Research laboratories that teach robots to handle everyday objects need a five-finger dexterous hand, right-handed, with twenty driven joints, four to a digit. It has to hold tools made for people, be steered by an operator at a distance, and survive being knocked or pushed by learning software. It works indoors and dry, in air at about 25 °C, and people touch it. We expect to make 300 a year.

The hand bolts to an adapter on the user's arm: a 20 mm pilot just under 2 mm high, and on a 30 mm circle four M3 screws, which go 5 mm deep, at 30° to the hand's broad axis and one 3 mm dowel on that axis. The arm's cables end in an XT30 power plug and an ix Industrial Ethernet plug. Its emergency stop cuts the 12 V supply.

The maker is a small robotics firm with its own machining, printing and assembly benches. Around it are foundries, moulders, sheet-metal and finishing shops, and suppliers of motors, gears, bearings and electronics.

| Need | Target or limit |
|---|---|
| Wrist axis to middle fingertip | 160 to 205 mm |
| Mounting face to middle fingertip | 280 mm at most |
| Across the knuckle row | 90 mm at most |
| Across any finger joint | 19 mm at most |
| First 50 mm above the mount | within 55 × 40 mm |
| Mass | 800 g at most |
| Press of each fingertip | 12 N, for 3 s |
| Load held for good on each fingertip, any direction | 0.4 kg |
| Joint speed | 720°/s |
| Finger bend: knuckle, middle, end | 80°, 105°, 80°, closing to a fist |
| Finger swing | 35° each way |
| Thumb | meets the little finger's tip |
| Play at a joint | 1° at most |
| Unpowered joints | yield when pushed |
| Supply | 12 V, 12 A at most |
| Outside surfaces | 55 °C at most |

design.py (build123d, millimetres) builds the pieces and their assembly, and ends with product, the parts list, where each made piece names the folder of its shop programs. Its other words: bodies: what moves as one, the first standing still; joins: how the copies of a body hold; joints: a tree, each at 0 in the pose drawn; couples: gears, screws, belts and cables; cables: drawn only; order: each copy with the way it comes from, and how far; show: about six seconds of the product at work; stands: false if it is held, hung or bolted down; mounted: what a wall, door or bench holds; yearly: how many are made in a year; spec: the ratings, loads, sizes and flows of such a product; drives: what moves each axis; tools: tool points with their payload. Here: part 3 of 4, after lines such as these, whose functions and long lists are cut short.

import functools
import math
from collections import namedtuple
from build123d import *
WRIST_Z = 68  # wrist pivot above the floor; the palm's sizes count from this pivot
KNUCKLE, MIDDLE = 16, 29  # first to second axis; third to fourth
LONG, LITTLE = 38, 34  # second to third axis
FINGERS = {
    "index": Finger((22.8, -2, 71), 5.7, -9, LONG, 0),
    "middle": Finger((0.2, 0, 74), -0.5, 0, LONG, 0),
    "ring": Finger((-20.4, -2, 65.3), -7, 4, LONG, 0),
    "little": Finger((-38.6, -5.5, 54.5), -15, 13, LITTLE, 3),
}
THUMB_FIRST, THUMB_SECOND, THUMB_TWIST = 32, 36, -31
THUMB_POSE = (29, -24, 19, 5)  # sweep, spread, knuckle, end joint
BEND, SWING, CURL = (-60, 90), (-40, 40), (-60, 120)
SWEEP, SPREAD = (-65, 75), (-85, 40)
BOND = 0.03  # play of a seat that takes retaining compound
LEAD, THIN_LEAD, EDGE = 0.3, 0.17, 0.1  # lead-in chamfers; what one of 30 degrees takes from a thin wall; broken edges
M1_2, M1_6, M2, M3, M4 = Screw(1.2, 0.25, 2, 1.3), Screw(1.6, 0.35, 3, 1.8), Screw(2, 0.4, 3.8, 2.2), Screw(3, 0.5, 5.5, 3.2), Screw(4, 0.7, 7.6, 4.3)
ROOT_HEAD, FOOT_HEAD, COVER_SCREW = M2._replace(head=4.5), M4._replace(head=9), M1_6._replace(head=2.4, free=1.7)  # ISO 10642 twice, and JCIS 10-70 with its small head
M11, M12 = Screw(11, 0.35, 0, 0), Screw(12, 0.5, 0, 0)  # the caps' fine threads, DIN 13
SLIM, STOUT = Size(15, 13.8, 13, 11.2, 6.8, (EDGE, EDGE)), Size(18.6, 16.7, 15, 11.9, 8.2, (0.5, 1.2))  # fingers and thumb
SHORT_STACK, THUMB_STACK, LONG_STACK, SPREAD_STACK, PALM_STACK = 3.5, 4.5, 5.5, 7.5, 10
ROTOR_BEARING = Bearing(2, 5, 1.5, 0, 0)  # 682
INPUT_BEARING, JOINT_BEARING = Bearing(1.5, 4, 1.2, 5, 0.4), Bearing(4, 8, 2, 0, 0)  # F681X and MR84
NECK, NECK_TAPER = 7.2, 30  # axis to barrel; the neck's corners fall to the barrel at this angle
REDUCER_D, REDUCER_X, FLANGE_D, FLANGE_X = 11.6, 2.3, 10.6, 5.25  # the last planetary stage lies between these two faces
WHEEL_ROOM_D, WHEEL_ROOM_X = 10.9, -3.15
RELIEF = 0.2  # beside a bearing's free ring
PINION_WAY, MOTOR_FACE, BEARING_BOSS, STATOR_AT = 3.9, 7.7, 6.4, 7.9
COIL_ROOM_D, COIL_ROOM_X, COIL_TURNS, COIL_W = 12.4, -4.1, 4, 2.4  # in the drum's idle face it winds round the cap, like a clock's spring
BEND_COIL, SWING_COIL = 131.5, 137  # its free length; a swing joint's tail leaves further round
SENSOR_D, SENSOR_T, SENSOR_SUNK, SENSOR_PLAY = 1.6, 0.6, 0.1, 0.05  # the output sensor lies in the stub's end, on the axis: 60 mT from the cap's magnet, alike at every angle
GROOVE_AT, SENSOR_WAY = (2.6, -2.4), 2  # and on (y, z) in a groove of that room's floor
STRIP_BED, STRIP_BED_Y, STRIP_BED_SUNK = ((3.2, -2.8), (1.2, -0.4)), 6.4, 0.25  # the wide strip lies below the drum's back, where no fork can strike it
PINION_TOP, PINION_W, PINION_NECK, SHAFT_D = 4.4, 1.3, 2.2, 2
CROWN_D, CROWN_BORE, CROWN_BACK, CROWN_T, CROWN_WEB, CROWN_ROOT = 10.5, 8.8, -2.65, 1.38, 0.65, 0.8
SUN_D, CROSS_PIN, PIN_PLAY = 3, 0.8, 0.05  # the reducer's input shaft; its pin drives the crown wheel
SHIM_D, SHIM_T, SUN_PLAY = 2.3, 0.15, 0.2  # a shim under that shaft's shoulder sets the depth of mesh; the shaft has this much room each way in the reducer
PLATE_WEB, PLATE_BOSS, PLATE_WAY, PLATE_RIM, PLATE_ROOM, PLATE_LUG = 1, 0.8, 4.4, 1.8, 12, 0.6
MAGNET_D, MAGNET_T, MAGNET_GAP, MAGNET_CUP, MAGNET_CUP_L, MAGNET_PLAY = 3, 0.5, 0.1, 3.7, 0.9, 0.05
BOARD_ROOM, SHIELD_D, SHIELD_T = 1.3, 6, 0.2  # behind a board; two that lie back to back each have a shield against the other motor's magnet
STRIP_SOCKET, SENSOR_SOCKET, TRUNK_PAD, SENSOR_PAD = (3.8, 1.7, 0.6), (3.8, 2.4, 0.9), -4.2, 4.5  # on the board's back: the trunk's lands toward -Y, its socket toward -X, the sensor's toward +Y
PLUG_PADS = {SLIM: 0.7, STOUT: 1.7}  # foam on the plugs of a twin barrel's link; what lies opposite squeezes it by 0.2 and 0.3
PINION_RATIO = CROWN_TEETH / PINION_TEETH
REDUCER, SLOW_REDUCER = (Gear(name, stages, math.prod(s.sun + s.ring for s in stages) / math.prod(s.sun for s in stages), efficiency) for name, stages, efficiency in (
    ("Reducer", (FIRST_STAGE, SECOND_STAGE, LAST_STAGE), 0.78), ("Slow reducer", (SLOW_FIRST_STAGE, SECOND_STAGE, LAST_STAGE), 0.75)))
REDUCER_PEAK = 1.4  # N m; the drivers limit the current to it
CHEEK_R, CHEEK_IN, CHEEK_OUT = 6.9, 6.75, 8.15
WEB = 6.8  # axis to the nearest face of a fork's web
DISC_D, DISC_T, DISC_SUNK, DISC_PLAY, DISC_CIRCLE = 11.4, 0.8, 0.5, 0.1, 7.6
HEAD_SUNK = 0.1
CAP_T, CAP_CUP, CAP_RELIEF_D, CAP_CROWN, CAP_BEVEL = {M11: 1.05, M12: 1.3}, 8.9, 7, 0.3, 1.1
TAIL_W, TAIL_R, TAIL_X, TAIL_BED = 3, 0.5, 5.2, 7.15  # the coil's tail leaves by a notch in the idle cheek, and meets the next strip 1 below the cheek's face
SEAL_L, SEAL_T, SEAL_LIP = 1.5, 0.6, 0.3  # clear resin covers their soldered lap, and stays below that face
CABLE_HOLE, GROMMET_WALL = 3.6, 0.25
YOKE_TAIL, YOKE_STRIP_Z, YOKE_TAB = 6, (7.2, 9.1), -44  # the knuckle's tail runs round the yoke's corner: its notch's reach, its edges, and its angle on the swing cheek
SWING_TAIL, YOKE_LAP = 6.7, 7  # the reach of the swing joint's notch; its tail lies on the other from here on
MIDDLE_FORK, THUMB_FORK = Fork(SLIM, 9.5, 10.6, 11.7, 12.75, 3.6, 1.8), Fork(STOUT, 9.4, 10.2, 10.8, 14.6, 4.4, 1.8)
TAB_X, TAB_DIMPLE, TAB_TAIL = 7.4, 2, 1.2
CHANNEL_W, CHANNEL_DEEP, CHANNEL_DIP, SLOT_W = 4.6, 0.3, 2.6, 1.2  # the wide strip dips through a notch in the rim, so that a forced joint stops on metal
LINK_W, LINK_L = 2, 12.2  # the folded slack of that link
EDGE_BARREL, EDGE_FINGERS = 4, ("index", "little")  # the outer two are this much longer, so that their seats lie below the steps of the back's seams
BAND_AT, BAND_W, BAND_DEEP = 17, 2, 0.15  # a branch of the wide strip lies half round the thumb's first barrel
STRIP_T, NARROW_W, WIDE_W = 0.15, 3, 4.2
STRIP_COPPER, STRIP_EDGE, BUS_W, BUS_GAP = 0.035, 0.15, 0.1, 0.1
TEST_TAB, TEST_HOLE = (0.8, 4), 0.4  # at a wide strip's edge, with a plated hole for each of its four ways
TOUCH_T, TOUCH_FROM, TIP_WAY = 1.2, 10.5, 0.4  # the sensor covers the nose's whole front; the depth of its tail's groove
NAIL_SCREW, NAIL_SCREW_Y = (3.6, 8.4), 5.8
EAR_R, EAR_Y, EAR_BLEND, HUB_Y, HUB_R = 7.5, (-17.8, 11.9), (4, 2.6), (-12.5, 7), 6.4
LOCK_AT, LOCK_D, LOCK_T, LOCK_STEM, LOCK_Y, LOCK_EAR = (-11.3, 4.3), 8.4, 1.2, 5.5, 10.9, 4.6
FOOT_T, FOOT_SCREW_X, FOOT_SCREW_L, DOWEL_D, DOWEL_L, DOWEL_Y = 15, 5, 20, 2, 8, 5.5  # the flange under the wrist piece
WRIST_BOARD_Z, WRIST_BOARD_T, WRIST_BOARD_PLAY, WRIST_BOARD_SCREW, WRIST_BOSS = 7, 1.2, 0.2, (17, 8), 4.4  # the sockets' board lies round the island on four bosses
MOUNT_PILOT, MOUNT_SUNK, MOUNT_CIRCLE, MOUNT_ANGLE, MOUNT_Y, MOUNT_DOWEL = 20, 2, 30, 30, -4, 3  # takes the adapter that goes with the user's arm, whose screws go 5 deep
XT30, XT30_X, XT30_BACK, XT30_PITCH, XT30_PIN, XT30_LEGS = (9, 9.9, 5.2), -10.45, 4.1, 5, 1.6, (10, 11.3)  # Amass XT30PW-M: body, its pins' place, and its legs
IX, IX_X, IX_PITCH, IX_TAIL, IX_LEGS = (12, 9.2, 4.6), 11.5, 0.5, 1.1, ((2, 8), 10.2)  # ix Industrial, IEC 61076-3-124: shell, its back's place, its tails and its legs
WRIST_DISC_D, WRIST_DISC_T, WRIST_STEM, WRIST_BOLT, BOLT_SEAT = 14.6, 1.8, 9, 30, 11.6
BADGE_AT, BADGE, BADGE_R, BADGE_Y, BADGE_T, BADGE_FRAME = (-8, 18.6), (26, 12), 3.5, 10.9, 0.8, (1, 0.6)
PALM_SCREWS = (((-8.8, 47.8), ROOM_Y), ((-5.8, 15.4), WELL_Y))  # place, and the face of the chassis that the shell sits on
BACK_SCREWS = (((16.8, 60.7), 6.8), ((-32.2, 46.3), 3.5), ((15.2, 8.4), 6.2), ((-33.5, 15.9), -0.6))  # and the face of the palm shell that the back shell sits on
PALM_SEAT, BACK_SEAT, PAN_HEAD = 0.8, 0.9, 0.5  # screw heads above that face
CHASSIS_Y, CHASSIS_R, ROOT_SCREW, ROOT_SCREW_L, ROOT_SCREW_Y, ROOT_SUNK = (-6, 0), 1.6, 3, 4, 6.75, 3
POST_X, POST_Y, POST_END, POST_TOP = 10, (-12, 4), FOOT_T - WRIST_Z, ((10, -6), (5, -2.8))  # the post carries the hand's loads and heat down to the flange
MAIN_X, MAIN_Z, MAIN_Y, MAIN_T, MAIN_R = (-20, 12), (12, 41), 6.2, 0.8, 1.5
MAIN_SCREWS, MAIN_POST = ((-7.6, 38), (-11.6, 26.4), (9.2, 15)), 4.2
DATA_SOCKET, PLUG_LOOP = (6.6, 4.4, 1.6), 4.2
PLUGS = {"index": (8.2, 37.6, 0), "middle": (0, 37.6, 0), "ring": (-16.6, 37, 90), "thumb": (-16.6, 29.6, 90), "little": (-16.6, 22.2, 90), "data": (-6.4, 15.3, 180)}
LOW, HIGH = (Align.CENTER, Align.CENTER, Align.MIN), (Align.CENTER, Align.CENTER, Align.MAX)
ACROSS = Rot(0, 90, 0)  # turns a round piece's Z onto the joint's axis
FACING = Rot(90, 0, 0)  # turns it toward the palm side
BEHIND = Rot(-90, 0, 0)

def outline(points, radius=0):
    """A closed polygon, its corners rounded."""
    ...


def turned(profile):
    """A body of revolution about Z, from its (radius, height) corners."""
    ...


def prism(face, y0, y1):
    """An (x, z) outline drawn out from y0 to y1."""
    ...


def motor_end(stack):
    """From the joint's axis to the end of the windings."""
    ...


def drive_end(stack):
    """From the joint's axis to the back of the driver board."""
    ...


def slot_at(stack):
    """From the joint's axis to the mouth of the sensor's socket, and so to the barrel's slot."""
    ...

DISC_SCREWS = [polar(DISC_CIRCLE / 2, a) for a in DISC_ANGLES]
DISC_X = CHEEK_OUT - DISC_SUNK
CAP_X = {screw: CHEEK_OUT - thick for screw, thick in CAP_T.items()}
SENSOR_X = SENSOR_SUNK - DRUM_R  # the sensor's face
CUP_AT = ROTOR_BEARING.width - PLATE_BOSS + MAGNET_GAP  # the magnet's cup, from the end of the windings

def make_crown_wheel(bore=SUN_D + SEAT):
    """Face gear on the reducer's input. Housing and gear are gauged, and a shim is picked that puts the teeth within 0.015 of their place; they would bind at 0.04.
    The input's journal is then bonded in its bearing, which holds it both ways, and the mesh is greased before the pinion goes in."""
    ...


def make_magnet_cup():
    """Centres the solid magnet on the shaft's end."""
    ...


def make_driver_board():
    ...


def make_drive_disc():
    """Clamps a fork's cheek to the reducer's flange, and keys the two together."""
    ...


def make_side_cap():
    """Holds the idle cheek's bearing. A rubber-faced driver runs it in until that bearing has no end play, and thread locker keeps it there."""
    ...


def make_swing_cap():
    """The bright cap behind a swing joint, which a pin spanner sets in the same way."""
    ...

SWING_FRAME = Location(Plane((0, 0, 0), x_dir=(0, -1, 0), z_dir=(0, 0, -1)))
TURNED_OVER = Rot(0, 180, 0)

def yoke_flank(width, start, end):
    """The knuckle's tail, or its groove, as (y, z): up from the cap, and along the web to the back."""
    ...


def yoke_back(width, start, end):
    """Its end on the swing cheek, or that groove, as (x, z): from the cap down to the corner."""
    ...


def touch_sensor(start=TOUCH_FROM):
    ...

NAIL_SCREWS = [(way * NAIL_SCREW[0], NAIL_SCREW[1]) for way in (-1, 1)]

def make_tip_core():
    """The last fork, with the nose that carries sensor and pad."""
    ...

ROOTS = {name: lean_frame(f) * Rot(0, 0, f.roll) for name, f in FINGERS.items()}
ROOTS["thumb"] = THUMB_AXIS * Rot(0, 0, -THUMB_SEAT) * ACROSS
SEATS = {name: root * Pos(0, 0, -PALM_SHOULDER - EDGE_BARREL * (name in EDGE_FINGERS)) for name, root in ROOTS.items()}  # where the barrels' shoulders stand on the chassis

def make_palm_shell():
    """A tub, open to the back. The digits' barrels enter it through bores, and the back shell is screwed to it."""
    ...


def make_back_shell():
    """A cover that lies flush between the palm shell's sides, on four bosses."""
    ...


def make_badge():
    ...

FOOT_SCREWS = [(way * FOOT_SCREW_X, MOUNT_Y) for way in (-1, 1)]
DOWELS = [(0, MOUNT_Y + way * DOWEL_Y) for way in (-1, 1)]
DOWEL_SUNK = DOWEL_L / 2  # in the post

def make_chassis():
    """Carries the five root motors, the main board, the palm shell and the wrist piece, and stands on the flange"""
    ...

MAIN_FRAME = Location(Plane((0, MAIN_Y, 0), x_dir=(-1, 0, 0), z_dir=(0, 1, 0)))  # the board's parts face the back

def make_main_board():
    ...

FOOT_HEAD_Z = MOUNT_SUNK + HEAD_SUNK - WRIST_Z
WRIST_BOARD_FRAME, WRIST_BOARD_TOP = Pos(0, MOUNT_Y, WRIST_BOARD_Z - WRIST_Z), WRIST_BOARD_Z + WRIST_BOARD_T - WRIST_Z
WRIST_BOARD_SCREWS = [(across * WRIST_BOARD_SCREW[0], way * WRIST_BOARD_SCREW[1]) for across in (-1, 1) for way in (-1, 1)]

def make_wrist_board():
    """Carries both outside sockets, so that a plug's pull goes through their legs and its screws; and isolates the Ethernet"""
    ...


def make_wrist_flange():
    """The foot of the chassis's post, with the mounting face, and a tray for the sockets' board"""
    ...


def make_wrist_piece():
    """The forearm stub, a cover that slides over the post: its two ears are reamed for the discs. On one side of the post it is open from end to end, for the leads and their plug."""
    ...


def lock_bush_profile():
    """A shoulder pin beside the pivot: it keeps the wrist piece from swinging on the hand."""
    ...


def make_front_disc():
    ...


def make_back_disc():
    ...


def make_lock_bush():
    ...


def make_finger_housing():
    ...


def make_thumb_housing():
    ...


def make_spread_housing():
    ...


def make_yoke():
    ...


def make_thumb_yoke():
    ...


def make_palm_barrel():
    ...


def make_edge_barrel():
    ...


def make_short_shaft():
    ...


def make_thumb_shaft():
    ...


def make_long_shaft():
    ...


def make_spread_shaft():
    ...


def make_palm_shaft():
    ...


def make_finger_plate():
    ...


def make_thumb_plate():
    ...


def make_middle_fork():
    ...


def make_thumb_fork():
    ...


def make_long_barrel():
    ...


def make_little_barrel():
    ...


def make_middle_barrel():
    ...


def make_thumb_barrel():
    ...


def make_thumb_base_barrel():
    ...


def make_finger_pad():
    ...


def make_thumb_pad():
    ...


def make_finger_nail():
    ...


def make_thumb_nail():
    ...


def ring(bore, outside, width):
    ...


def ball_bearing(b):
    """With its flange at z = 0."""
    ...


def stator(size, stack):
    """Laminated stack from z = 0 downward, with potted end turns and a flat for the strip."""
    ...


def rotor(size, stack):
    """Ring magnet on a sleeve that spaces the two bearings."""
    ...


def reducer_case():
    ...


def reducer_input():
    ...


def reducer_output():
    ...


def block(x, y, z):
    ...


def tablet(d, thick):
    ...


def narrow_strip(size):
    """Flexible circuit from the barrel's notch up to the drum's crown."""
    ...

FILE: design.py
@functools.cache
def wide_strip(size, stack):
    """Flexible circuit from the bed on the drum's back, along the barrel's channel, and through the slot into its socket."""
    y, skirt, ledge, end = size.outside / 2 - CHANNEL_DEEP, size.skirt / 2, -NECK - STRIP_BED_SUNK, -slot_at(stack) - STRIP_T / 2
    under = [(y, end), (y, -NECK - CHANNEL_DIP), (skirt, 2 * CHANNEL_DEEP - NECK - CHANNEL_DIP), (skirt, ledge), (STRIP_BED_Y, ledge), (STRIP_BED_Y, GROOVE_AT[1] + 0.7)]
    with BuildPart() as part:
        extrude(Plane.YZ * outline(under + [(y + STRIP_T, z + STRIP_T * (0 < k < 5)) for k, (y, z) in enumerate(under)][::-1]), WIDE_W / 2, both=True)
        with Locations(Pos(WIDE_W / 2, 0, under[-1][1]) * Rot(0, 45, 0)):
            Box(WIDE_W * 0.7, 30, WIDE_W * 0.7, mode=Mode.SUBTRACT)
        with Locations((0, y, end)):
            Box(COIL_W, y - SENSOR_PAD - SENSOR_SOCKET[1] / 2, STRIP_T, align=(Align.CENTER, Align.MAX, Align.MIN))
        if stack != PALM_STACK:
            with BuildSketch(Plane.XZ.offset(-y)):
                with Locations((WIDE_W / 2, under[1][1] - TEST_TAB[1] / 2)):
                    RectangleRounded(2 * TEST_TAB[0], TEST_TAB[1], TEST_HOLE)
                    with Locations((TEST_TAB[0] / 2 - EDGE, 0)), GridLocations(0, TEST_TAB[1] / 4.5, 1, 4):
                        Circle(TEST_HOLE / 2, mode=Mode.SUBTRACT)
            extrude(amount=-STRIP_T)
    return part.part


@functools.cache
def yoke_strip():
    with BuildPart() as part:
        extrude(Plane.YZ.offset(-TAIL_BED) * outline(yoke_flank(COIL_W, YOKE_TAIL, TAIL_BED + STRIP_T)), STRIP_T, dir=(-1, 0, 0))
    return part.part


@functools.cache
def yoke_tab():
    with BuildPart() as part:
        add(prism(yoke_back(COIL_W, YOKE_LAP, KNUCKLE), TAIL_BED, TAIL_BED + STRIP_T))
        with Locations((-TAIL_BED, 0, YOKE_STRIP_Z[0])):
            Box(KNUCKLE, KNUCKLE, KNUCKLE, align=Align.MIN, mode=Mode.INTERSECT)
    return part.part


@functools.cache
def fork_strip(fork):
    """From the coil's tail up the cheek's notch, and along gusset and web."""
    x, top, knee = -TAIL_BED, fork.web - TAB_TAIL - 0.05, fork.gusset - CHEEK_IN
    over = [(x - STRIP_T, YOKE_TAIL), (x - STRIP_T, top), (knee + top - fork.web, top), (knee, fork.web), (-CABLE_HOLE / 2, fork.web)]
    under = [(x, YOKE_TAIL), (x, top - STRIP_T), *[(u + 0.4 * STRIP_T, z - STRIP_T) for u, z in over[2:4]], (-CABLE_HOLE / 2, fork.web - STRIP_T)]
    return prism(outline(over + under[::-1]), -COIL_W / 2, COIL_W / 2)


@functools.cache
def tip_strip():
    """The end of the touch sensor's tail: from the coil's tail up the notch, and along the bridge's groove."""
    x, top, end = -TAIL_BED, WEB + TIP_WAY - 0.05, -TAIL_W / 2
    return prism(outline([(x - STRIP_T, YOKE_TAIL), (x - STRIP_T, top), (end, top), (end, top - STRIP_T), (x, top - STRIP_T), (x, YOKE_TAIL)]), -COIL_W / 2, COIL_W / 2)


@functools.cache
def splice_seal():
    """Resin over a lap of two strips, of which the upper comes in at y = 0 and ends under the lip. It stays off their backs, and so off the drum."""
    along = (Align.CENTER, Align.MIN, Align.MIN)
    with BuildPart() as part:
        with BuildSketch():
            RectangleRounded(TAIL_W, SEAL_L, TAIL_R, align=along[:2])
        extrude(amount=SEAL_T)
        Box(COIL_W, SEAL_L, STRIP_T, align=along, mode=Mode.SUBTRACT)
        Box(COIL_W, SEAL_L - SEAL_LIP, 2 * STRIP_T, align=along, mode=Mode.SUBTRACT)
    return part.part


# In a fork's notch the coil's tail lies under the next strip; on the yoke it lies on top.
NOTCH_SEAL = Location(Plane((STRIP_T - TAIL_BED, 0, YOKE_TAIL + SEAL_L - SEAL_LIP), x_dir=(0, 1, 0), z_dir=(-1, 0, 0)))
YOKE_SEAL = Rot(YOKE_TAB, 0, 0) * Location(Plane((-TAIL_BED, 0, YOKE_LAP), x_dir=(0, -1, 0), z_dir=(-1, 0, 0)))
TWIN_GAP = LONG - 2 * drive_end(LONG_STACK)  # alike in all twin barrels


@functools.cache
def link_loop():
    """The link is long enough to be plugged in outside the barrel; then it lies folded between the shields."""
    high = TWIN_GAP - 2 * SHIELD_T
    with BuildPart() as part:
        with BuildSketch(Plane.XZ):
            SlotOverall(LINK_L, high)
            SlotOverall(LINK_L - 2 * STRIP_T, high - 2 * STRIP_T, mode=Mode.SUBTRACT)
        extrude(amount=LINK_W / 2, both=True)
    return part.part


def thumb_band():
    r = STOUT.outside / 2 - BAND_DEEP
    with BuildPart() as part:
        add(ring(2 * r, 2 * (r + STRIP_T), BAND_W))
        split(bisect_by=Plane.YZ.offset(-CHANNEL_W / 2), keep=Keep.BOTTOM)
    return part.part


def grommet(fork):
    return ring(CABLE_HOLE - 2 * GROMMET_WALL, CABLE_HOLE - BOND, fork.floor - fork.web)


@functools.cache
def flat_screw(screw, length):
    """Countersunk, with its length counted from the head's top at z = 0."""
    r, head = screw.d / 2, screw.head / 2
    with BuildPart() as part:
        add(turned([(0, 0), (head, 0), (r, r - head), (r, 0.15 - length), (r - 0.15, -length), (0, -length)]))
        with BuildSketch():
            RegularPolygon(0.4 * screw.d, 6)
        extrude(amount=-0.4 * screw.d, mode=Mode.SUBTRACT)
    return part.part


@functools.cache
def cap_screw(screw, length, high):
    r, head = screw.d / 2, screw.head / 2
    top = [(head, high * 0.2), (head * 0.8, high * 0.7), (head * 0.55, high)] if high < screw.d else [(head, high * 0.9), (head - high * 0.1, high)]
    with BuildPart() as part:
        add(turned([(0, -length), (r - 0.2, -length), (r, 0.2 - length), (r, 0), (head, 0), *top, (0, high)]))
        with BuildSketch(Plane.XY.offset(high)):
            RegularPolygon(0.45 * min(screw.d, 3.2) + 0.1, 6)
        extrude(amount=-0.55 * high, mode=Mode.SUBTRACT)
    return part.part


def inlet(size, contacts):
    """A socket's body, from its back at x = 0; the plug comes from +X. contacts: their outline in its mouth."""
    wall, deep = 0.8, 6
    with BuildPart() as part:
        Box(*size, align=(Align.MIN, Align.CENTER, Align.MIN))
        with BuildSketch(Plane.YZ.offset(size[0])):
            with Locations((0, size[2] / 2)):
                RectangleRounded(size[1] - 2 * wall, size[2] - 2 * wall, wall)
                add(contacts, mode=Mode.SUBTRACT)
        extrude(amount=-deep, mode=Mode.SUBTRACT)
    return part.part


def power_socket():
    """Its two pins stand at x = 0."""
    sides = [way * XT30_PITCH / 2 for way in (-1, 1)]
    with BuildPart() as part:
        with Locations((XT30_BACK, 0, 0)):
            add(inlet(XT30, [Pos(y, 0) * Face(Wire.make_circle(1)) for y in sides]))
        with Locations(*[(0, y, 0) for y in sides]):
            Box(XT30_PIN, XT30_PIN, XT30[2] / 2, align=LOW)
        with Locations(*[(-XT30_PIN / 2, y, XT30[2] / 2) for y in sides]):
            Box(XT30_BACK + XT30_PIN / 2, XT30_PIN, XT30_PIN, align=(Align.MIN, Align.CENTER, Align.CENTER))
        with Locations((XT30_LEGS[0], 0, 0)):
            Box(1, XT30_LEGS[1], 0.6, align=LOW)
    return part.part


def data_socket():
    """Ten tails lie on the board behind it."""
    with BuildPart() as part:
        add(inlet(IX, Face.make_rect(10 * IX_PITCH, 1)))
        with GridLocations(0, IX_PITCH, 1, 10):
            Box(IX_TAIL, 0.2, STRIP_T, align=(Align.MAX, Align.CENTER, Align.MIN))
        with Locations(*[(x, 0, 0) for x in IX_LEGS[0]]):
            Box(1, IX_LEGS[1], 0.6, align=LOW)
    return part.part


# ================================================================ the twenty drives and their links
LIFT = Pos(0, 0, WRIST_Z)
# frame: the housing's; eye: the fork's; carrier and fork: their bodies; way: +1 if the fork is the outer link
Drive = namedtuple("Drive", "name frame eye carrier fork way size stack reducer range rated peak swing")
MOTOR_PEAK = {(SLIM, SHORT_STACK): 7, (SLIM, LONG_STACK): 11, (SLIM, PALM_STACK): 20.5, (STOUT, THUMB_STACK): 13, (STOUT, SPREAD_STACK): 22}  # mN m, estimated from the stators' sizes
MOTOR_RPM = {SHORT_STACK: 32000, THUMB_STACK: 22000, LONG_STACK: 32000, SPREAD_STACK: 22000, PALM_STACK: 22000}  # without load
MOTOR_CONSTANT = {SHORT_STACK: 1.83, THUMB_STACK: 2.9, LONG_STACK: 2.59, SPREAD_STACK: 4.3, PALM_STACK: 3.94}  # mN m at a loss of one watt, which grows with the torque's square; estimated likewise
# The loss that each of a digit's motors may have for good, in watts. With all twenty at it the barrels come to about 50 C, in a room of 25.
LONG_WATTS, LITTLE_WATTS, THUMB_WATTS = (1.6, 0.5, 0.85, 0.3), (1.6, 0.95, 0.6, 0.3), (1.6, 1.1, 0.9, 0.3)
SPEED = 720  # degrees a second


def drive(name, before, after, inner, outer, size, stack, watts, limits, pose=0, turn=None, reducer=REDUCER):
    """before and after are the joint's frames on the inner and the outer link; with turn, the outer link carries the motor."""
    gain = PINION_RATIO * reducer.ratio * reducer.efficiency / 1000
    rated, peak = MOTOR_CONSTANT[stack] * math.sqrt(watts) * gain, min(MOTOR_PEAK[size, stack] * gain, REDUCER_PEAK)
    frames = (after * turn, before * turn, outer, inner, -1) if turn else (before, after, inner, outer, 1)
    return Drive(name, *frames, size, stack, reducer, [v - pose for v in limits], round(rated, 2), round(peak, 2), turn is SWING_FRAME)


def finger_drives(name, f):
    a, b, c, d = (f"{name} {link}" for link in ("yoke", "first", "second", "tip"))
    root = LIFT * ROOTS[name]
    swing = root * Pos(0, 0, KNUCKLE)
    first = swing * Rot(0, f.swing, 0)
    middle, end = first * Pos(0, 0, f.length), first * Pos(0, 0, f.length + MIDDLE)
    stack, reducer, watts = (LONG_STACK, REDUCER, LONG_WATTS) if f.length == LONG else (SHORT_STACK, SLOW_REDUCER, LITTLE_WATTS)
    return [drive(f"{name} knuckle", root, root, "palm", a, SLIM, PALM_STACK, watts[0], BEND),
            drive(f"{name} swing", swing, first, a, b, SLIM, stack, watts[1], SWING, f.swing, SWING_FRAME, SLOW_REDUCER),
            drive(f"{name} middle", middle, middle, b, c, SLIM, stack, watts[2], CURL, reducer=reducer),
            drive(f"{name} end", end, end, c, d, SLIM, SHORT_STACK, watts[3], BEND)]


def thumb_drives():
    a, b, c, d = (f"thumb {link}" for link in ("yoke", "first", "second", "tip"))
    sweep, spread, knuckle, end = THUMB_POSE
    root = LIFT * ROOTS["thumb"]
    yoke = root * Rot(sweep, 0, 0)
    first = yoke * Pos(0, 0, KNUCKLE) * Rot(0, spread, 0)
    fork = first * Pos(0, 0, THUMB_FIRST) * Rot(0, 0, THUMB_TWIST)
    second = fork * Rot(knuckle, 0, 0)
    last = second * Pos(0, 0, THUMB_SECOND)
    return [drive("thumb sweep", root, yoke, "palm", a, SLIM, PALM_STACK, THUMB_WATTS[0], SWEEP, sweep),
            drive("thumb spread", yoke * Pos(0, 0, KNUCKLE), first, a, b, STOUT, SPREAD_STACK, THUMB_WATTS[1], SPREAD, spread, SWING_FRAME),
            drive("thumb knuckle", fork, second, b, c, STOUT, THUMB_STACK, THUMB_WATTS[2], BEND, knuckle, TURNED_OVER),
            drive("thumb end", last, last * Rot(end, 0, 0), c, d, STOUT, THUMB_STACK, THUMB_WATTS[3], BEND, end)]


DIGITS = {**{name: finger_drives(name, f) for name, f in FINGERS.items()}, "thumb": thumb_drives()}
DRIVES = [d for digit in DIGITS.values() for d in digit]
FAMILY = {SLIM: "Finger", STOUT: "Thumb"}
SHAFTS = {SHORT_STACK: "Short", THUMB_STACK: "Thumb", LONG_STACK: "Long", SPREAD_STACK: "Spread", PALM_STACK: "Palm"}
MOTORS = {(SLIM, SHORT_STACK): "Short", (SLIM, LONG_STACK): "Long", (SLIM, PALM_STACK): "Palm", (STOUT, THUMB_STACK): "Thumb", (STOUT, SPREAD_STACK): "Spread"}
NARROW_STRIPS = {(SLIM, False): "Finger narrow strip", (SLIM, True): "Swing narrow strip", (STOUT, False): "Thumb narrow strip", (STOUT, True): "Spread narrow strip"}
WIDE_STRIPS = {kind: f"{name} wide strip" for kind, name in (MOTORS | {(SLIM, SHORT_STACK): "Finger"}).items()}
PLACES, BODIES = {}, {"palm": []}


def put(piece, body, place):
    """Books a copy, and gives its name."""
    PLACES.setdefault(piece, []).append(place)
    BODIES.setdefault(body, []).append(name := f"{piece}-{len(PLACES[piece])}")
    return name


Kit = namedtuple("Kit", "housing case sun flange crown shim input_bearing joint_bearing sensor shaft front rotor stator plate rear cup magnet board sockets narrow wide disc screws cap joint_magnet")


def socket_frame(d):
    """Of the socket that passes supply and bus on from a drive's board."""
    return d.frame * Pos(TRUNK_PAD, 0, -drive_end(d.stack)) * TURNED_OVER * Rot(0, 0, 90)


def kit(d):
    """Books every part of one drive."""
    family, motor, gear = FAMILY[d.size], MOTORS[d.size, d.stack], d.reducer.name
    wheel, spin, across, back = f"{d.name} wheel", f"{d.name} rotor", d.frame * ACROSS, motor_end(d.stack)
    down = lambda z, y=0: d.frame * Pos(0, y, -z) * TURNED_OVER
    idle = d.eye * ACROSS * Pos(0, 0, -CAP_X[M12 if d.swing else M11]) * TURNED_OVER
    return Kit(put("Spread housing" if d.stack == SPREAD_STACK else f"{family} housing", d.carrier, d.frame), put(f"{gear} ring", d.carrier, across), put(f"{gear} input", wheel, across), put(f"{gear} flange", d.fork, d.eye * ACROSS),
               put("Crown wheel", wheel, across * Pos(0, 0, CROWN_BACK)), put("Mesh shim", wheel, across * Pos(0, 0, WHEEL_ROOM_X + INPUT_BEARING.flange_t)),
               put("Input bearing", d.carrier, across * Pos(0, 0, WHEEL_ROOM_X + INPUT_BEARING.flange_t) * TURNED_OVER),
               put("Joint bearing", d.fork, d.eye * ACROSS * Pos(0, 0, -CHEEK_IN)), put("Joint sensor", d.carrier, across * Pos(0, 0, SENSOR_X)),
               put(f"{SHAFTS[d.stack]} shaft", spin, d.frame * Pos(0, 0, -PINION_TOP)), put("Rotor bearing", d.carrier, d.frame * Pos(0, 0, -MOTOR_FACE)),
               put(f"{motor} rotor", spin, d.frame * Pos(0, 0, -STATOR_AT)), put(f"{motor} stator", d.carrier, d.frame * Pos(0, 0, -STATOR_AT)),
               put(f"{family} plate", d.carrier, down(back)), put("Rotor bearing", d.carrier, down(back - PLATE_BOSS)),
               put("Magnet cup", spin, down(back + CUP_AT)), put("Rotor magnet", spin, down(back + CUP_AT + MAGNET_CUP_L - MAGNET_T)),
               put("Driver board", d.carrier, d.frame * Pos(0, 0, -drive_end(d.stack))),
               [put("Strip socket", d.carrier, socket_frame(d)), put("Sensor socket", d.carrier, down(drive_end(d.stack), SENSOR_PAD))],
               put(NARROW_STRIPS[d.size, d.swing], d.carrier, d.frame), put(WIDE_STRIPS[d.size, d.stack], d.carrier, d.frame),
               put("Drive disc", d.fork, d.eye * ACROSS * Pos(0, 0, DISC_X)),
               [put("Disc screw", d.fork, d.eye * ACROSS * Pos(x, y, DISC_X + DISC_T - HEAD_SUNK)) for x, y in DISC_SCREWS],
               put("Swing cap" if d.swing else "Side cap", d.fork, idle), put("Joint magnet", d.fork, d.eye * ACROSS * Pos(0, 0, -CHEEK_IN - RELIEF - MAGNET_T)))


KITS = {d.name: kit(d) for d in DRIVES}
Links = namedtuple("Links", "can root_screw yoke first fork second core touch pad nail nail_screws yoke_strip yoke_tab fork_strip tip_strip seals grommet shields plug_pads link")


def twins(name):
    """The two drives that share a barrel; the barrel lies in the second one's frame."""
    return DIGITS[name][2:] if name == "thumb" else DIGITS[name][1:3]


def links(name):
    """Books the barrels, forks and fingertip of one digit."""
    one, two, three, four = DIGITS[name]
    thumb, family, outer = name == "thumb", FAMILY[four.size], twins(name)[1]
    fork, fork_name = (THUMB_FORK, "Thumb fork") if thumb else (MIDDLE_FORK, "Middle fork")
    return Links(put("Edge barrel" if name in EDGE_FINGERS else "Palm barrel", "palm", one.frame), put("Root screw", "palm", LIFT * SEATS[name] * Pos(0, ROOT_SCREW_Y, -ROOT_SCREW) * BEHIND),
                 put("Thumb yoke" if thumb else "Yoke", one.fork, one.eye),
                 put("Thumb base barrel", two.carrier, two.frame) if thumb else put("Little barrel" if name == "little" else "Long barrel", three.carrier, three.frame),
                 put(fork_name, three.fork, three.eye), put("Thumb barrel" if thumb else "Middle barrel", four.carrier, four.frame),
                 put("Tip core", four.fork, four.eye), put("Touch sensor", four.fork, four.eye),
                 put(f"{family} pad", four.fork, four.eye), put(f"{family} nail", four.fork, four.eye),
                 [put("Nail screw", four.fork, four.eye * Pos(x, NAIL_SCREW_Y, z) * BEHIND) for x, z in NAIL_SCREWS],
                 put("Yoke strip", one.fork, one.eye), put("Yoke tab", one.fork, one.eye), put(f"{fork_name} strip", three.fork, three.eye), put("Tip strip", four.fork, four.eye),
                 [put("Splice seal", d.fork, d.eye * seal) for d, seal in ((two, YOKE_SEAL), (three, NOTCH_SEAL), (four, NOTCH_SEAL))], put(f"{fork_name} grommet", three.fork, three.eye * Pos(0, 0, fork.web)),
                 {d.name: put("Board shield", d.carrier, d.frame * Pos(0, 0, -drive_end(d.stack) - SHIELD_T)) for d in twins(name)},
                 {d.name: put(f"{family} plug pad", d.carrier, socket_frame(d) * Pos(0, 0, STRIP_SOCKET[2])) for d in twins(name)},
                 put("Link strip", outer.carrier, outer.frame * Pos(0, 0, -drive_end(outer.stack) - TWIN_GAP / 2) * Rot(0, 0, 45 if thumb else -45)))


def plug_frame(name):
    """A socket on the main board; its cable leaves toward +Y."""
    x, z, turn = PLUGS[name]
    return LIFT * MAIN_FRAME * Pos(-x, z, MAIN_T) * Rot(0, 0, -turn)


LINKS = {name: links(name) for name in DIGITS}
SOCKETS = [*[put("Strip socket", "palm", plug_frame(name)) for name in DIGITS], put("Board socket", "palm", plug_frame("data"))]
BAND = put("Thumb band", "thumb first", DIGITS["thumb"][1].frame * Pos(0, 0, -BAND_AT - BAND_W / 2))
MICRO_L, COVER_L, SHELL_SCREW_L, LOCK_SCREW_L, WRIST_BOARD_SCREW_L = 3, 4, 3, 8, 4

if __name__ == "__main__":
    assembly = Compound(children=[
        LIFT * make_wrist_piece(),  # Wrist piece-1
        LIFT * make_wrist_flange(),  # Wrist flange-1
        LIFT * make_chassis(),  # Chassis-1
        LIFT * make_palm_shell(),  # Palm shell-1
        LIFT * make_back_shell(),  # Back shell-1
        LIFT * Pos(BADGE_AT[0], BADGE_Y, BADGE_AT[1]) * BEHIND * make_badge(),  # Badge-1
        LIFT * MAIN_FRAME * make_main_board(),  # Main board-1
        LIFT * Pos(0, EAR_Y[0], 0) * FACING * make_front_disc(),  # Front disc-1
        LIFT * Pos(0, EAR_Y[1], 0) * BEHIND * make_back_disc(),  # Back disc-1
        LIFT * Pos(LOCK_AT[0], LOCK_Y, LOCK_AT[1]) * BEHIND * make_lock_bush(),  # Lock bush-1
        LIFT * Pos(0, BOLT_SEAT, 0) * BEHIND * cap_screw(M4, WRIST_BOLT, 2.2),  # Pivot bolt-1

        LIFT * Pos(LOCK_AT[0], LOCK_Y + lock_bush_profile()[-1][1], LOCK_AT[1]) * BEHIND * cap_screw(M2, LOCK_SCREW_L, M2.d),  # Lock screw-1
        LIFT * WRIST_BOARD_FRAME * make_wrist_board(),  # Wrist board-1
        LIFT * Pos(XT30_X, MOUNT_Y, WRIST_BOARD_TOP) * Rot(0, 0, 180) * power_socket(),  # Wrist socket-1
        LIFT * Pos(IX_X, MOUNT_Y, WRIST_BOARD_TOP) * data_socket(),  # Data socket-1
        *[LIFT * WRIST_BOARD_FRAME * Pos(x, y, WRIST_BOARD_T) * cap_screw(M2, WRIST_BOARD_SCREW_L, M2.d) for x, y in WRIST_BOARD_SCREWS],  # Wrist board screw
        *[LIFT * Pos(x, y, FOOT_HEAD_Z) * TURNED_OVER * flat_screw(FOOT_HEAD, FOOT_SCREW_L) for x, y in FOOT_SCREWS],  # Flange screw
        *[LIFT * Pos(x, y, POST_END + DOWEL_SUNK - DOWEL_L) * tablet(DOWEL_D, DOWEL_L) for x, y in DOWELS],  # Flange dowel
        *[LIFT * Pos(x, y - PALM_SEAT, z) * FACING * cap_screw(M1_6, SHELL_SCREW_L, M1_6.d) for (x, z), y in PALM_SCREWS],  # Palm screw
        *[LIFT * Pos(x, y + BACK_SEAT, z) * BEHIND * cap_screw(COVER_SCREW, MICRO_L, PAN_HEAD) for (x, z), y in BACK_SCREWS],  # Back screw
        *[LIFT * Pos(x, MAIN_Y + MAIN_T, z) * BEHIND * cap_screw(M1_6, SHELL_SCREW_L, M1_6.d) for x, z in MAIN_SCREWS],  # Board screw
        *[place * block(*DATA_SOCKET) for place in PLACES["Board socket"]],  # Board socket
        *[place * block(*STRIP_SOCKET) for place in PLACES["Strip socket"]],  # Strip socket
        *[place * block(*SENSOR_SOCKET) for place in PLACES["Sensor socket"]],  # Sensor socket
        *[place * make_palm_barrel() for place in PLACES["Palm barrel"]],  # Palm barrel
        *[place * make_edge_barrel() for place in PLACES["Edge barrel"]],  # Edge barrel
        *[place * flat_screw(ROOT_HEAD, ROOT_SCREW_L) for place in PLACES["Root screw"]],  # Root screw
        *[place * make_yoke() for place in PLACES["Yoke"]],  # Yoke
        *[place * make_thumb_yoke() for place in PLACES["Thumb yoke"]],  # Thumb yoke
        *[place * make_long_barrel() for place in PLACES["Long barrel"]],  # Long barrel
        *[place * make_little_barrel() for place in PLACES["Little barrel"]],  # Little barrel
        *[place * make_middle_barrel() for place in PLACES["Middle barrel"]],  # Middle barrel
        *[place * make_thumb_base_barrel() for place in PLACES["Thumb base barrel"]],  # Thumb base barrel
        *[place * make_thumb_barrel() for place in PLACES["Thumb barrel"]],  # Thumb barrel
        *[place * make_middle_fork() for place in PLACES["Middle fork"]],  # Middle fork
        *[place * make_thumb_fork() for place in PLACES["Thumb fork"]],  # Thumb fork
        *[place * make_tip_core() for place in PLACES["Tip core"]],  # Tip core
        *[place * touch_sensor() for place in PLACES["Touch sensor"]],  # Touch sensor
        *[place * make_finger_pad() for place in PLACES["Finger pad"]],  # Finger pad
        *[place * make_thumb_pad() for place in PLACES["Thumb pad"]],  # Thumb pad
        *[place * make_finger_nail() for place in PLACES["Finger nail"]],  # Finger nail
        *[place * make_thumb_nail() for place in PLACES["Thumb nail"]],  # Thumb nail
        *[place * flat_screw(COVER_SCREW, COVER_L) for place in PLACES["Nail screw"]],  # Nail screw
        *[place * make_finger_housing() for place in PLACES["Finger housing"]],  # Finger housing
        *[place * make_thumb_housing() for place in PLACES["Thumb housing"]],  # Thumb housing
        *[place * make_spread_housing() for place in PLACES["Spread housing"]],  # Spread housing
        *[place * reducer_case() for place in PLACES["Reducer ring"]],  # Reducer ring
        *[place * reducer_input() for place in PLACES["Reducer input"]],  # Reducer input
        *[place * reducer_output() for place in PLACES["Reducer flange"]],  # Reducer flange
        *[place * reducer_case() for place in PLACES["Slow reducer ring"]],  # Slow reducer ring
        *[place * reducer_input() for place in PLACES["Slow reducer input"]],  # Slow reducer input
        *[place * reducer_output() for place in PLACES["Slow reducer flange"]],  # Slow reducer flange
        *[place * make_crown_wheel() for place in PLACES["Crown wheel"]],  # Crown wheel
        *[place * ring(INPUT_BEARING.bore + PIN_PLAY, SHIM_D, SHIM_T) for place in PLACES["Mesh shim"]],  # Mesh shim
        *[place * ball_bearing(INPUT_BEARING) for place in PLACES["Input bearing"]],  # Input bearing
        *[place * ball_bearing(JOINT_BEARING) for place in PLACES["Joint bearing"]],  # Joint bearing
        *[place * ball_bearing(ROTOR_BEARING) for place in PLACES["Rotor bearing"]],  # Rotor bearing
        *[place * make_short_shaft() for place in PLACES["Short shaft"]],  # Short shaft
        *[place * make_thumb_shaft() for place in PLACES["Thumb shaft"]],  # Thumb shaft
        *[place * make_long_shaft() for place in PLACES["Long shaft"]],  # Long shaft
        *[place * make_spread_shaft() for place in PLACES["Spread shaft"]],  # Spread shaft
        *[place * make_palm_shaft() for place in PLACES["Palm shaft"]],  # Palm shaft
        *[place * stator(SLIM, SHORT_STACK) for place in PLACES["Short stator"]],  # Short stator
        *[place * rotor(SLIM, SHORT_STACK) for place in PLACES["Short rotor"]],  # Short rotor
        *[place * stator(SLIM, LONG_STACK) for place in PLACES["Long stator"]],  # Long stator
        *[place * rotor(SLIM, LONG_STACK) for place in PLACES["Long rotor"]],  # Long rotor
        *[place * stator(SLIM, PALM_STACK) for place in PLACES["Palm stator"]],  # Palm stator
        *[place * rotor(SLIM, PALM_STACK) for place in PLACES["Palm rotor"]],  # Palm rotor
        *[place * stator(STOUT, THUMB_STACK) for place in PLACES["Thumb stator"]],  # Thumb stator
        *[place * rotor(STOUT, THUMB_STACK) for place in PLACES["Thumb rotor"]],  # Thumb rotor
        *[place * stator(STOUT, SPREAD_STACK) for place in PLACES["Spread stator"]],  # Spread stator
        *[place * rotor(STOUT, SPREAD_STACK) for place in PLACES["Spread rotor"]],  # Spread rotor
        *[place * make_finger_plate() for place in PLACES["Finger plate"]],  # Finger plate
        *[place * make_thumb_plate() for place in PLACES["Thumb plate"]],  # Thumb plate
        *[place * make_magnet_cup() for place in PLACES["Magnet cup"]],  # Magnet cup
        *[place * tablet(MAGNET_D, MAGNET_T) for place in PLACES["Rotor magnet"]],  # Rotor magnet
        *[place * make_driver_board() for place in PLACES["Driver board"]],  # Driver board
        *[place * tablet(SENSOR_D, SENSOR_T) for place in PLACES["Joint sensor"]],  # Joint sensor
        *[place * tablet(MAGNET_D, MAGNET_T) for place in PLACES["Joint magnet"]],  # Joint magnet
        *[place * narrow_strip(SLIM) for place in PLACES["Finger narrow strip"]],  # Finger narrow strip
        *[place * narrow_strip(SLIM) for place in PLACES["Swing narrow strip"]],  # Swing narrow strip
        *[place * narrow_strip(STOUT) for place in PLACES["Thumb narrow strip"]],  # Thumb narrow strip
        *[place * narrow_strip(STOUT) for place in PLACES["Spread narrow strip"]],  # Spread narrow strip
        *[place * wide_strip(SLIM, SHORT_STACK) for place in PLACES["Finger wide strip"]],  # Finger wide strip
        *[place * wide_strip(SLIM, LONG_STACK) for place in PLACES["Long wide strip"]],  # Long wide strip
        *[place * wide_strip(SLIM, PALM_STACK) for place in PLACES["Palm wide strip"]],  # Palm wide strip
        *[place * wide_strip(STOUT, THUMB_STACK) for place in PLACES["Thumb wide strip"]],  # Thumb wide strip
        *[place * wide_strip(STOUT, SPREAD_STACK) for place in PLACES["Spread wide strip"]],  # Spread wide strip
        *[place * thumb_band() for place in PLACES["Thumb band"]],  # Thumb band
        *[place * yoke_strip() for place in PLACES["Yoke strip"]],  # Yoke strip
        *[place * yoke_tab() for place in PLACES["Yoke tab"]],  # Yoke tab
        *[place * fork_strip(MIDDLE_FORK) for place in PLACES["Middle fork strip"]],  # Middle fork strip
        *[place * fork_strip(THUMB_FORK) for place in PLACES["Thumb fork strip"]],  # Thumb fork strip
        *[place * link_loop() for place in PLACES["Link strip"]],  # Link strip
        *[place * tip_strip() for place in PLACES["Tip strip"]],  # Tip strip
        *[place * splice_seal() for place in PLACES["Splice seal"]],  # Splice seal
        *[place * block(*STRIP_SOCKET[:2], PLUG_PADS[SLIM]) for place in PLACES["Finger plug pad"]],  # Finger plug pad
        *[place * block(*STRIP_SOCKET[:2], PLUG_PADS[STOUT]) for place in PLACES["Thumb plug pad"]],  # Thumb plug pad
        *[place * grommet(MIDDLE_FORK) for place in PLACES["Middle fork grommet"]],  # Middle fork grommet
        *[place * grommet(THUMB_FORK) for place in PLACES["Thumb fork grommet"]],  # Thumb fork grommet
        *[place * tablet(SHIELD_D, SHIELD_T) for place in PLACES["Board shield"]],  # Board shield
        *[place * make_drive_disc() for place in PLACES["Drive disc"]],  # Drive disc
        *[place * flat_screw(M1_2, MICRO_L) for place in PLACES["Disc screw"]],  # Disc screw
        *[place * make_side_cap() for place in PLACES["Side cap"]],  # Side cap
        *[place * make_swing_cap() for place in PLACES["Swing cap"]],  # Swing cap
    ])


# ================================================================ the product
def at(frame, x=0, y=0, z=0):
    return [round(v, 4) for v in (frame * Pos(x, y, z)).position]


def way(frame, x=0, y=0, z=0):
    return [round(v, 6) for v in ((frame * Pos(x, y, z)).position - frame.position).normalized()]


def made(name, material, finish, **more):
    return {name: {"folder": name.lower().replace(" ", "_"), "material": material, "finish": finish, **more}}


def bought(name, what, material, finish, grams, **more):
    return {name: {"bought": what, "material": material, "finish": finish, "grams": grams, **more}}


def thread(screw, start, end, male=True):
    return {"male": male, "d": screw.d, "pitch": screw.pitch, "from": start, "to": end}


def micro_screw(name, screw, length, head="countersunk"):
    start = (screw.d - screw.head) / 2 if head == "countersunk" else 0
    return bought(name, f"{head} micro screw M{screw.d}x{length}", "steel", "steel", round(0.007 * screw.d ** 2 * length, 2), threads=[thread(screw, [0, 0, start], [0, 0, -length])])


def motor(name, size, stack):
    what = f"frameless brushless motor {size.bore} x {stack} mm, 12 V, {MOTOR_RPM[stack]} rpm, {MOTOR_PEAK[size, stack]} mN m peak, with a 10k NTC thermistor potted in its winding"
    return (bought(f"{name} stator", what, "electrical steel and copper", "copper", round(stator(size, stack).volume * 0.0074, 1))
            | bought(f"{name} rotor", what, "NdFeB", "nickel", round(rotor(size, stack).volume * 0.0075, 1)))


def reducer(name, stages, ratio, _):
    """Two stages lie in the nose, and the last in the full ring. The gears are case-hardened, with a pressure angle of 25 degrees; each sun floats, so that its planets share the load.
    The flange runs on forty balls of 0.7 in races that are ground into it and the ring; they bear 235 N standing, and have over 0.5 of steel under them."""
    teeth = "; ".join(f"module {s.module}, sun {s.sun}, ring {s.ring}, {s.planets} planets {s.face} wide" for s in stages)
    what = f"three-stage planetary reducer 12 x 7.5 mm, {ratio:.4g}:1, {REDUCER_PEAK} N m peak, with output bearing, greased ({teeth})"
    holes = [thread(M1_2, [x, y, CHEEK_IN], [x, y, FLANGE_X], False) for x, y in DISC_SCREWS]
    return (bought(f"{name} ring", what, "steel", "blackened steel", 3.3) | bought(f"{name} input", what, "steel", "steel", 0.2)
            | bought(f"{name} flange", what, "steel", "steel", 0.8, threads=holes))


def strip(name, width, grams=0.02, more=""):
    return bought(name, f"flat flex cable, polyimide, {width} mm, 4 way{more}", "polyimide", AMBER, grams)


def supply_ways(width):
    """Of a strip that carries a digit's supply. Vias bring both layers to the lands of its plugs and laps; none lies in a coil."""
    return f", 4 A, two layers of {1000 * STRIP_COPPER:g} um rolled copper, supply and return each {width - 2 * STRIP_EDGE - BUS_W - BUS_GAP:.1f} wide"


HARD_ALLOY, ALLOY, STAINLESS, GEAR_STEEL = "aluminium 7075-T6", "aluminium 6061-T6", "stainless steel 303", "case-hardening steel 16MnCr5"
BLACK, GREY, BRIGHT, AMBER = "#151516 anodised aluminium", "#77777c anodised aluminium", "stainless steel", "#d9821e plastic"
PIECES = {}
for entry in (
    *[made(n, HARD_ALLOY, BLACK) for n in ("Finger housing", "Thumb housing", "Spread housing", "Yoke", "Thumb yoke", "Middle fork", "Thumb fork", "Tip core", "Side cap", "Chassis")],
    *[made(n, ALLOY, BLACK) for n in ("Front disc", "Back disc", "Wrist flange")],
    *[made(n, ALLOY, GREY) for n in ("Palm shell", "Back shell")],
    *[made(n, ALLOY, "#606065 anodised aluminium") for n in ("Finger nail", "Thumb nail")],
    *[made(n, ALLOY, "anodised aluminium") for n in ("Finger plate", "Thumb plate")],
    *[made(n, STAINLESS, BRIGHT) for n in ("Palm barrel", "Edge barrel", "Long barrel", "Little barrel", "Middle barrel", "Thumb base barrel", "Thumb barrel", "Drive disc", "Swing cap")],
    *[made(n, GEAR_STEEL, "steel") for n in ("Crown wheel", *[f"{s} shaft" for s in SHAFTS.values()])],
    *[made(n, "silicone", "#1c1c1c rubber") for n in ("Finger pad", "Thumb pad")],
    *[made(n, "FR4", "green plastic") for n in ("Driver board", "Wrist board")],
    made("Magnet cup", ALLOY, "aluminium"), made("Lock bush", HARD_ALLOY, "#3c3c3f anodised aluminium"), made("Wrist piece", "PA12", "#141414 plastic"), made("Badge", "acrylic", "black plastic"),
    made("Main board", "FR4", "black plastic"),
    *[motor(name, *kind) for kind, name in MOTORS.items()], *[reducer(*gear) for gear in (REDUCER, SLOW_REDUCER)],
    bought("Rotor bearing", "ball bearing 682 2x5x1.5", "steel", "steel", 0.15),
    bought("Input bearing", "flanged ball bearing F681X 1.5x4x1.2", "steel", "steel", 0.11), bought("Joint bearing", "ball bearing MR84 4x8x2", "steel", "steel", 0.39),
    bought("Rotor magnet", f"diametric disc magnet {MAGNET_D}x{MAGNET_T}", "NdFeB", "nickel", 0.03),
    bought("Joint magnet", f"diametric disc magnet {MAGNET_D}x{MAGNET_T}", "NdFeB", "nickel", 0.03),
    bought("Mesh shim", f"shim ring {INPUT_BEARING.bore}x{SHIM_D}, picked from 0.05 to 0.25 in steps of 0.02", "steel", "steel", 0.003),
    bought("Joint sensor", "absolute magnetic angle sensor on a flex tail, 3.3 V, 25 to 90 mT", "silicon", "black plastic", 0.01),
    bought("Touch sensor", "three-axis fingertip force sensor array on flex, in two facets, 5 to 15 V, serial bus, 20 N", "silicon", "green plastic", 0.25),
    *[strip(name, NARROW_W, more=f"{supply_ways(COIL_W)}, with a coil {COIL_W} mm wide and {SWING_COIL if swing else BEND_COIL} long") for (_, swing), name in NARROW_STRIPS.items()],
    *[strip(name, WIDE_W) for name in WIDE_STRIPS.values()],
    *[strip(name, COIL_W, 0.01, supply_ways(COIL_W)) for name in ("Yoke strip", "Yoke tab", "Middle fork strip", "Thumb fork strip", "Tip strip")],
    strip("Link strip", LINK_W, more=f"{supply_ways(LINK_W)}, 32 long, a keyed plug at each end"), strip("Thumb band", BAND_W, 0.01),
    bought("Splice seal", "drop of non-slumping UV-curing encapsulant", "resin", "clear", 0.003),
    *[bought(f"{family} plug pad", f"self-adhesive foam pad {STRIP_SOCKET[0]}x{STRIP_SOCKET[1]}x{PLUG_PADS[size]}", "foam", "black rubber", 0.003) for size, family in FAMILY.items()],
    *[bought(f"{name} fork grommet", f"silicone sleeve {CABLE_HOLE} x {GROMMET_WALL}, cut to {fork.floor - fork.web:.1f}", "silicone", "black rubber", 0.01) for name, fork in (("Middle", MIDDLE_FORK), ("Thumb", THUMB_FORK))],
    bought("Board shield", f"self-adhesive mu-metal foil, disc {SHIELD_D}x{SHIELD_T}", "steel", "steel", 0.06),
    # Only the socket is soldered; its plug comes off with the cable
    bought("Board socket", "Molex Pico-EZmate 4 way header with its keyed plug", "PA6-GF30", "black plastic", 0.1),
    bought("Strip socket", "hybrid board-to-flex socket, 4 way: a contact of 5 A at each end and two signal contacts between, 0.6 high, with its keyed plug", "PA6-GF30", "black plastic", 0.01),
    bought("Sensor socket", "push-in flex socket 0.5 mm, 4 way, side entry", "PA6-GF30", "black plastic", 0.02),
    bought("Wrist socket", "Amass XT30PW-M power socket, right angle, for a board, black, 15 A", "PA6-GF30", "black plastic", 1),
    bought("Data socket", "ix Industrial Ethernet socket, IEC 61076-3-124 type A, right angle, for a board", "steel", "nickel", 1.2),
    micro_screw("Disc screw", M1_2, MICRO_L), micro_screw("Nail screw", COVER_SCREW, COVER_L), micro_screw("Back screw", COVER_SCREW, MICRO_L, "pan head"),
    {"Root screw": {"bought": f"ISO10642 M2x{ROOT_SCREW_L}"}, "Palm screw": {"bought": f"ISO4762 M1.6x{SHELL_SCREW_L}", "finish": "blackened steel"},
     "Board screw": {"bought": f"ISO4762 M1.6x{SHELL_SCREW_L}"}, "Lock screw": {"bought": f"ISO4762 M2x{LOCK_SCREW_L}", "finish": "blackened steel"},
     "Wrist board screw": {"bought": f"ISO4762 M2x{WRIST_BOARD_SCREW_L}"}, "Pivot bolt": {"bought": f"ISO7380 M4x{WRIST_BOLT}"}, "Flange screw": {"bought": f"ISO10642 M4x{FOOT_SCREW_L}"}, "Flange dowel": {"bought": f"ISO2338 {DOWEL_D}x{DOWEL_L}"}},
):
    PIECES |= entry
for name, screw in (("Side cap", M11), ("Swing cap", M12)):
    PIECES[name]["threads"] = [thread(screw, [0, 0, 0], [0, 0, CAP_T[screw]])]
for name in ("Yoke", "Thumb yoke", "Middle fork", "Thumb fork", "Tip core"):
    PIECES[name]["threads"] = [thread(M11, [-CHEEK_OUT, 0, 0], [-CHEEK_IN, 0, 0], False)]
for name in ("Yoke", "Thumb yoke"):
    PIECES[name]["threads"].append(thread(M12, [0, CHEEK_OUT, KNUCKLE], [0, CHEEK_IN, KNUCKLE], False))

# Every screw and cap goes in with medium thread locker. Skirts, plugs and motor parts take activator and a retaining compound for 150 C;
# the palm barrels' pilots, which a screw holds, take a weak one, and come out cold for a repair.
JOINTS, COUPLES, MOTOR_DRIVES, JOINS, ORDER = [], [], [], [], []
# A digit swings through its whole range only once it is turned clear of its neighbours.
CLEAR_OF = {**{f"{name} swing": {"after": {f"{name} knuckle": -55}} for name in FINGERS}, "thumb spread": {"after": {"thumb sweep": -38}}}


def step(what, frame, direction, travel):
    return {"put": what if isinstance(what, list) else [what], "from": way(frame, *direction), "travel": travel}


def group(name, first, *steps):
    ORDER.append({"group": name, "steps": [{"put": first if isinstance(first, list) else [first]}, *steps]})
    return f"@{name}"


DRIVE_SIDE, IDLE_SIDE, MOTOR_SIDE, OUTWARD, PALM_SIDE, BACK_SIDE = (1, 0, 0), (-1, 0, 0), (0, 0, -1), (0, 0, 1), (0, -1, 0), (0, 1, 0)


def build_drive(d, barrel, links):
    """A drive's joints and joins, and its cartridge as a group. The narrow strip's trunk comes last: it folds round the board's flat, and a hot bar solders it to the open back, which is then lacquered."""
    k, f = KITS[d.name], d.frame
    shield, foam = ([parts[d.name]] if d.name in parts else [] for parts in (links.shields, links.plug_pads))
    inner, outer = (d.carrier, d.fork)[::d.way]
    JOINTS.extend([{"name": d.name, "type": "hinge", "on": inner, "moves": outer, "at": at(f), "axis": way(f, d.way), "range": d.range, **CLEAR_OF.get(d.name, {})},
                   {"name": f"{d.name} wheel", "type": "hinge", "on": d.carrier, "moves": f"{d.name} wheel", "at": at(f), "axis": way(f, 1)},
                   {"name": f"{d.name} rotor", "type": "hinge", "on": d.carrier, "moves": f"{d.name} rotor", "at": at(f, z=-NECK), "axis": way(f, z=-1)}])
    COUPLES.extend([{"follows": f"{d.name} wheel", "drive": d.name, "ratio": d.reducer.ratio, "between": [k.sun, k.flange], "unit": True},
                    {"follows": f"{d.name} rotor", "drive": f"{d.name} wheel", "ratio": PINION_RATIO, "between": [k.shaft, k.crown]}])
    MOTOR_DRIVES.append({"joint": d.name, "by": [k.stator, k.rotor], "rated": d.rated, "peak": d.peak, "speed": SPEED, "brake": False})
    bonded = [*[(part, k.housing) for part in (k.input_bearing, k.front, k.case, k.sensor, k.narrow, k.stator)], (k.housing, barrel), (k.wide, barrel), *[(part, k.board) for part in shield],
              (k.crown, k.sun), (k.rotor, k.shaft), (k.cup, k.shaft), (k.magnet, k.cup), (k.rear, k.plate), (k.plate, k.stator), (k.board, k.plate), (k.joint_bearing, k.cap), (k.joint_magnet, k.cap),
              *[(part, k.sockets[0]) for part in foam]]
    JOINS.extend([*[[a, b, "glue"] for a, b in bonded], *[[socket, k.board, "solder"] for socket in k.sockets]])
    gear = group(f"{d.name} gear", [k.case, k.sun, k.flange], step(k.crown, f, IDLE_SIDE, 6), step(k.shim, f, IDLE_SIDE, 2))
    shaft = group(f"{d.name} shaft", k.shaft, step(k.front, f, MOTOR_SIDE, 20))
    plate = group(f"{d.name} plate", k.plate, step(k.rear, f, OUTWARD, 4))
    magnet = group(f"{d.name} magnet", k.cup, step(k.magnet, f, MOTOR_SIDE, 2))
    board = group(f"{d.name} board", k.board, step(k.sockets, f, MOTOR_SIDE, 2), *[step(part, f, MOTOR_SIDE, 2) for part in shield + foam])
    return group(f"{d.name} drive", k.housing, step(k.input_bearing, f, DRIVE_SIDE, 12), step(k.sensor, f, IDLE_SIDE, 4), step(gear, f, DRIVE_SIDE, 12),
                 *[step(what, f, MOTOR_SIDE, 20) for what in (shaft, k.rotor, k.stator, plate, magnet, board)], step(k.narrow, f, (0, -1, 0.5), 8))


def close_joint(d, seal=None):
    """The steps that lock a fork onto its drum; then the coil's tail is soldered to the next strip, and sealed."""
    k = KITS[d.name]
    cap = group(f"{d.name} cap", k.cap, step(k.joint_magnet, d.eye, DRIVE_SIDE, 4), step(k.joint_bearing, d.eye, DRIVE_SIDE, 4))
    return [step(k.disc, d.eye, DRIVE_SIDE, 4), step(k.screws, d.eye, DRIVE_SIDE, 5), step(cap, d.eye, IDLE_SIDE, 5), *[{"put": [seal], "in_place": "poured"}] * bool(seal)]


def build_digit(name):
    """Each lead is plugged onto its board before that cartridge enters its barrel; the wide strip is pushed into its socket from outside."""
    one, two, three, four = DIGITS[name]
    p, thumb = LINKS[name], name == "thumb"
    fill = lambda d, barrel: [step(build_drive(d, barrel, p), d.frame, OUTWARD, 22), step(KITS[d.name].wide, d.frame, BACK_SIDE, 4)]
    fill_twin = lambda inner, outer, barrel: [*fill(inner, barrel), step(p.link, outer.frame, OUTWARD, 16), *fill(outer, barrel)]
    root = group(f"{name} root", p.can, *fill(one, p.can))
    yoke = group(f"{name} wired yoke", p.yoke, step(p.yoke_strip, one.eye, IDLE_SIDE, 3), step(p.yoke_tab, one.eye, BACK_SIDE, 3))
    lay_strip = {"put": [p.fork_strip], "path": [[length * v for v in way(three.eye, *direction)] for direction, length in (((1, 0, -1), 2), (MOTOR_SIDE, 18))]}
    lay_tail = {"put": [p.tip_strip], "path": [[length * v for v in way(four.eye, *direction)] for direction, length in (((1, 0, -1), 2), (MOTOR_SIDE, 16))]}
    fork = group(f"{name} lined fork", p.fork, step(p.grommet, three.eye, MOTOR_SIDE, 20), lay_strip)
    if thumb:
        first = group("thumb first", p.first, *fill(two, p.first), step(BAND, two.frame, IDLE_SIDE, 10), step(fork, two.frame, MOTOR_SIDE, 8))
        second = group("thumb second", p.second, *fill_twin(three, four, p.second))
    else:
        first = group(f"{name} first", p.first, *fill_twin(two, three, p.first))
        second = group(f"{name} second", p.second, *fill(four, p.second), step(fork, four.frame, MOTOR_SIDE, 10))
    bonded = [(p.fork, p.first if thumb else p.second), (p.touch, p.core), (p.link, p.shields[twins(name)[0].name]), (p.yoke_strip, p.yoke), (p.yoke_tab, p.yoke),
              (p.fork_strip, p.fork), (p.grommet, p.fork), (p.tip_strip, p.core), *zip(p.seals, (p.yoke_tab, p.fork_strip, p.tip_strip)),
              (p.can, "Chassis-1"), *[(BAND, p.first)] * thumb]
    JOINS.extend([a, b, "glue"] for a, b in bonded)
    tip = group(f"{name} tip", p.core, step(p.touch, four.eye, PALM_SIDE, 8), lay_tail, step(p.pad, four.eye, OUTWARD, 18),
                step(p.nail, four.eye, BACK_SIDE, 4), step(p.nail_screws, four.eye, BACK_SIDE, 6))
    return group(name, root, step(yoke, one.eye, OUTWARD, 15), *close_joint(one), step(first, two.eye, MOTOR_SIDE, 15), *close_joint(two, p.seals[0]),
                 step(second, three.eye, MOTOR_SIDE if thumb else OUTWARD, 15), *close_joint(three, p.seals[1]), step(tip, four.eye, OUTWARD, 15), *close_joint(four, p.seals[2]))


def numbered(piece, count):
    return [f"{piece}-{k + 1}" for k in range(count)]


PINS, INLETS = numbered("Flange dowel", len(DOWELS)), ["Wrist socket-1", "Data socket-1"]
JOINS += [*[[s, "Main board-1", "solder"] for s in SOCKETS], *[[pin, "Chassis-1", "press"] for pin in PINS], *[[s, "Wrist board-1", "solder"] for s in INLETS], ["Badge-1", "Back shell-1", "glue"]]
mounting = {name: [step(build_digit(name), one.frame, OUTWARD, 40), step(LINKS[name].root_screw, one.frame, BACK_SIDE, 8)] for name, (one, *_) in DIGITS.items()}
board, inlets = group("board", "Main board-1", step(SOCKETS, LIFT, BACK_SIDE, 4)), group("inlets", "Wrist board-1", step(INLETS, LIFT, OUTWARD, 8))
# The wrist board's leads are pushed up through the wrist piece as the flange goes on.
foot = group("foot", "Wrist flange-1", step(inlets, LIFT, OUTWARD, 10), step(numbered("Wrist board screw", len(WRIST_BOARD_SCREWS)), LIFT, OUTWARD, 12))

ORDER += [{"put": ["Chassis-1"]}, step(PINS, LIFT, MOTOR_SIDE, 6), step("Wrist piece-1", LIFT, MOTOR_SIDE, 70),
          step(foot, LIFT, MOTOR_SIDE, 6), step(numbered("Flange screw", len(FOOT_SCREWS)), LIFT, MOTOR_SIDE, 24),
          step("Front disc-1", LIFT, PALM_SIDE, 10), step(["Back disc-1", "Lock bush-1"], LIFT, BACK_SIDE, 10), step(["Pivot bolt-1", "Lock screw-1"], LIFT, BACK_SIDE, 34),
          step("Palm shell-1", LIFT, PALM_SIDE, 30), step(numbered("Palm screw", len(PALM_SCREWS)), LIFT, PALM_SIDE, 8), *[s for name in DIGITS for s in mounting[name]],
          step(board, LIFT, BACK_SIDE, 10), step(numbered("Board screw", len(MAIN_SCREWS)), LIFT, BACK_SIDE, 8),
          step("Back shell-1", LIFT, BACK_SIDE, 20), step(numbered("Back screw", len(BACK_SCREWS)), LIFT, BACK_SIDE, 8), step("Badge-1", LIFT, BACK_SIDE, 4)]
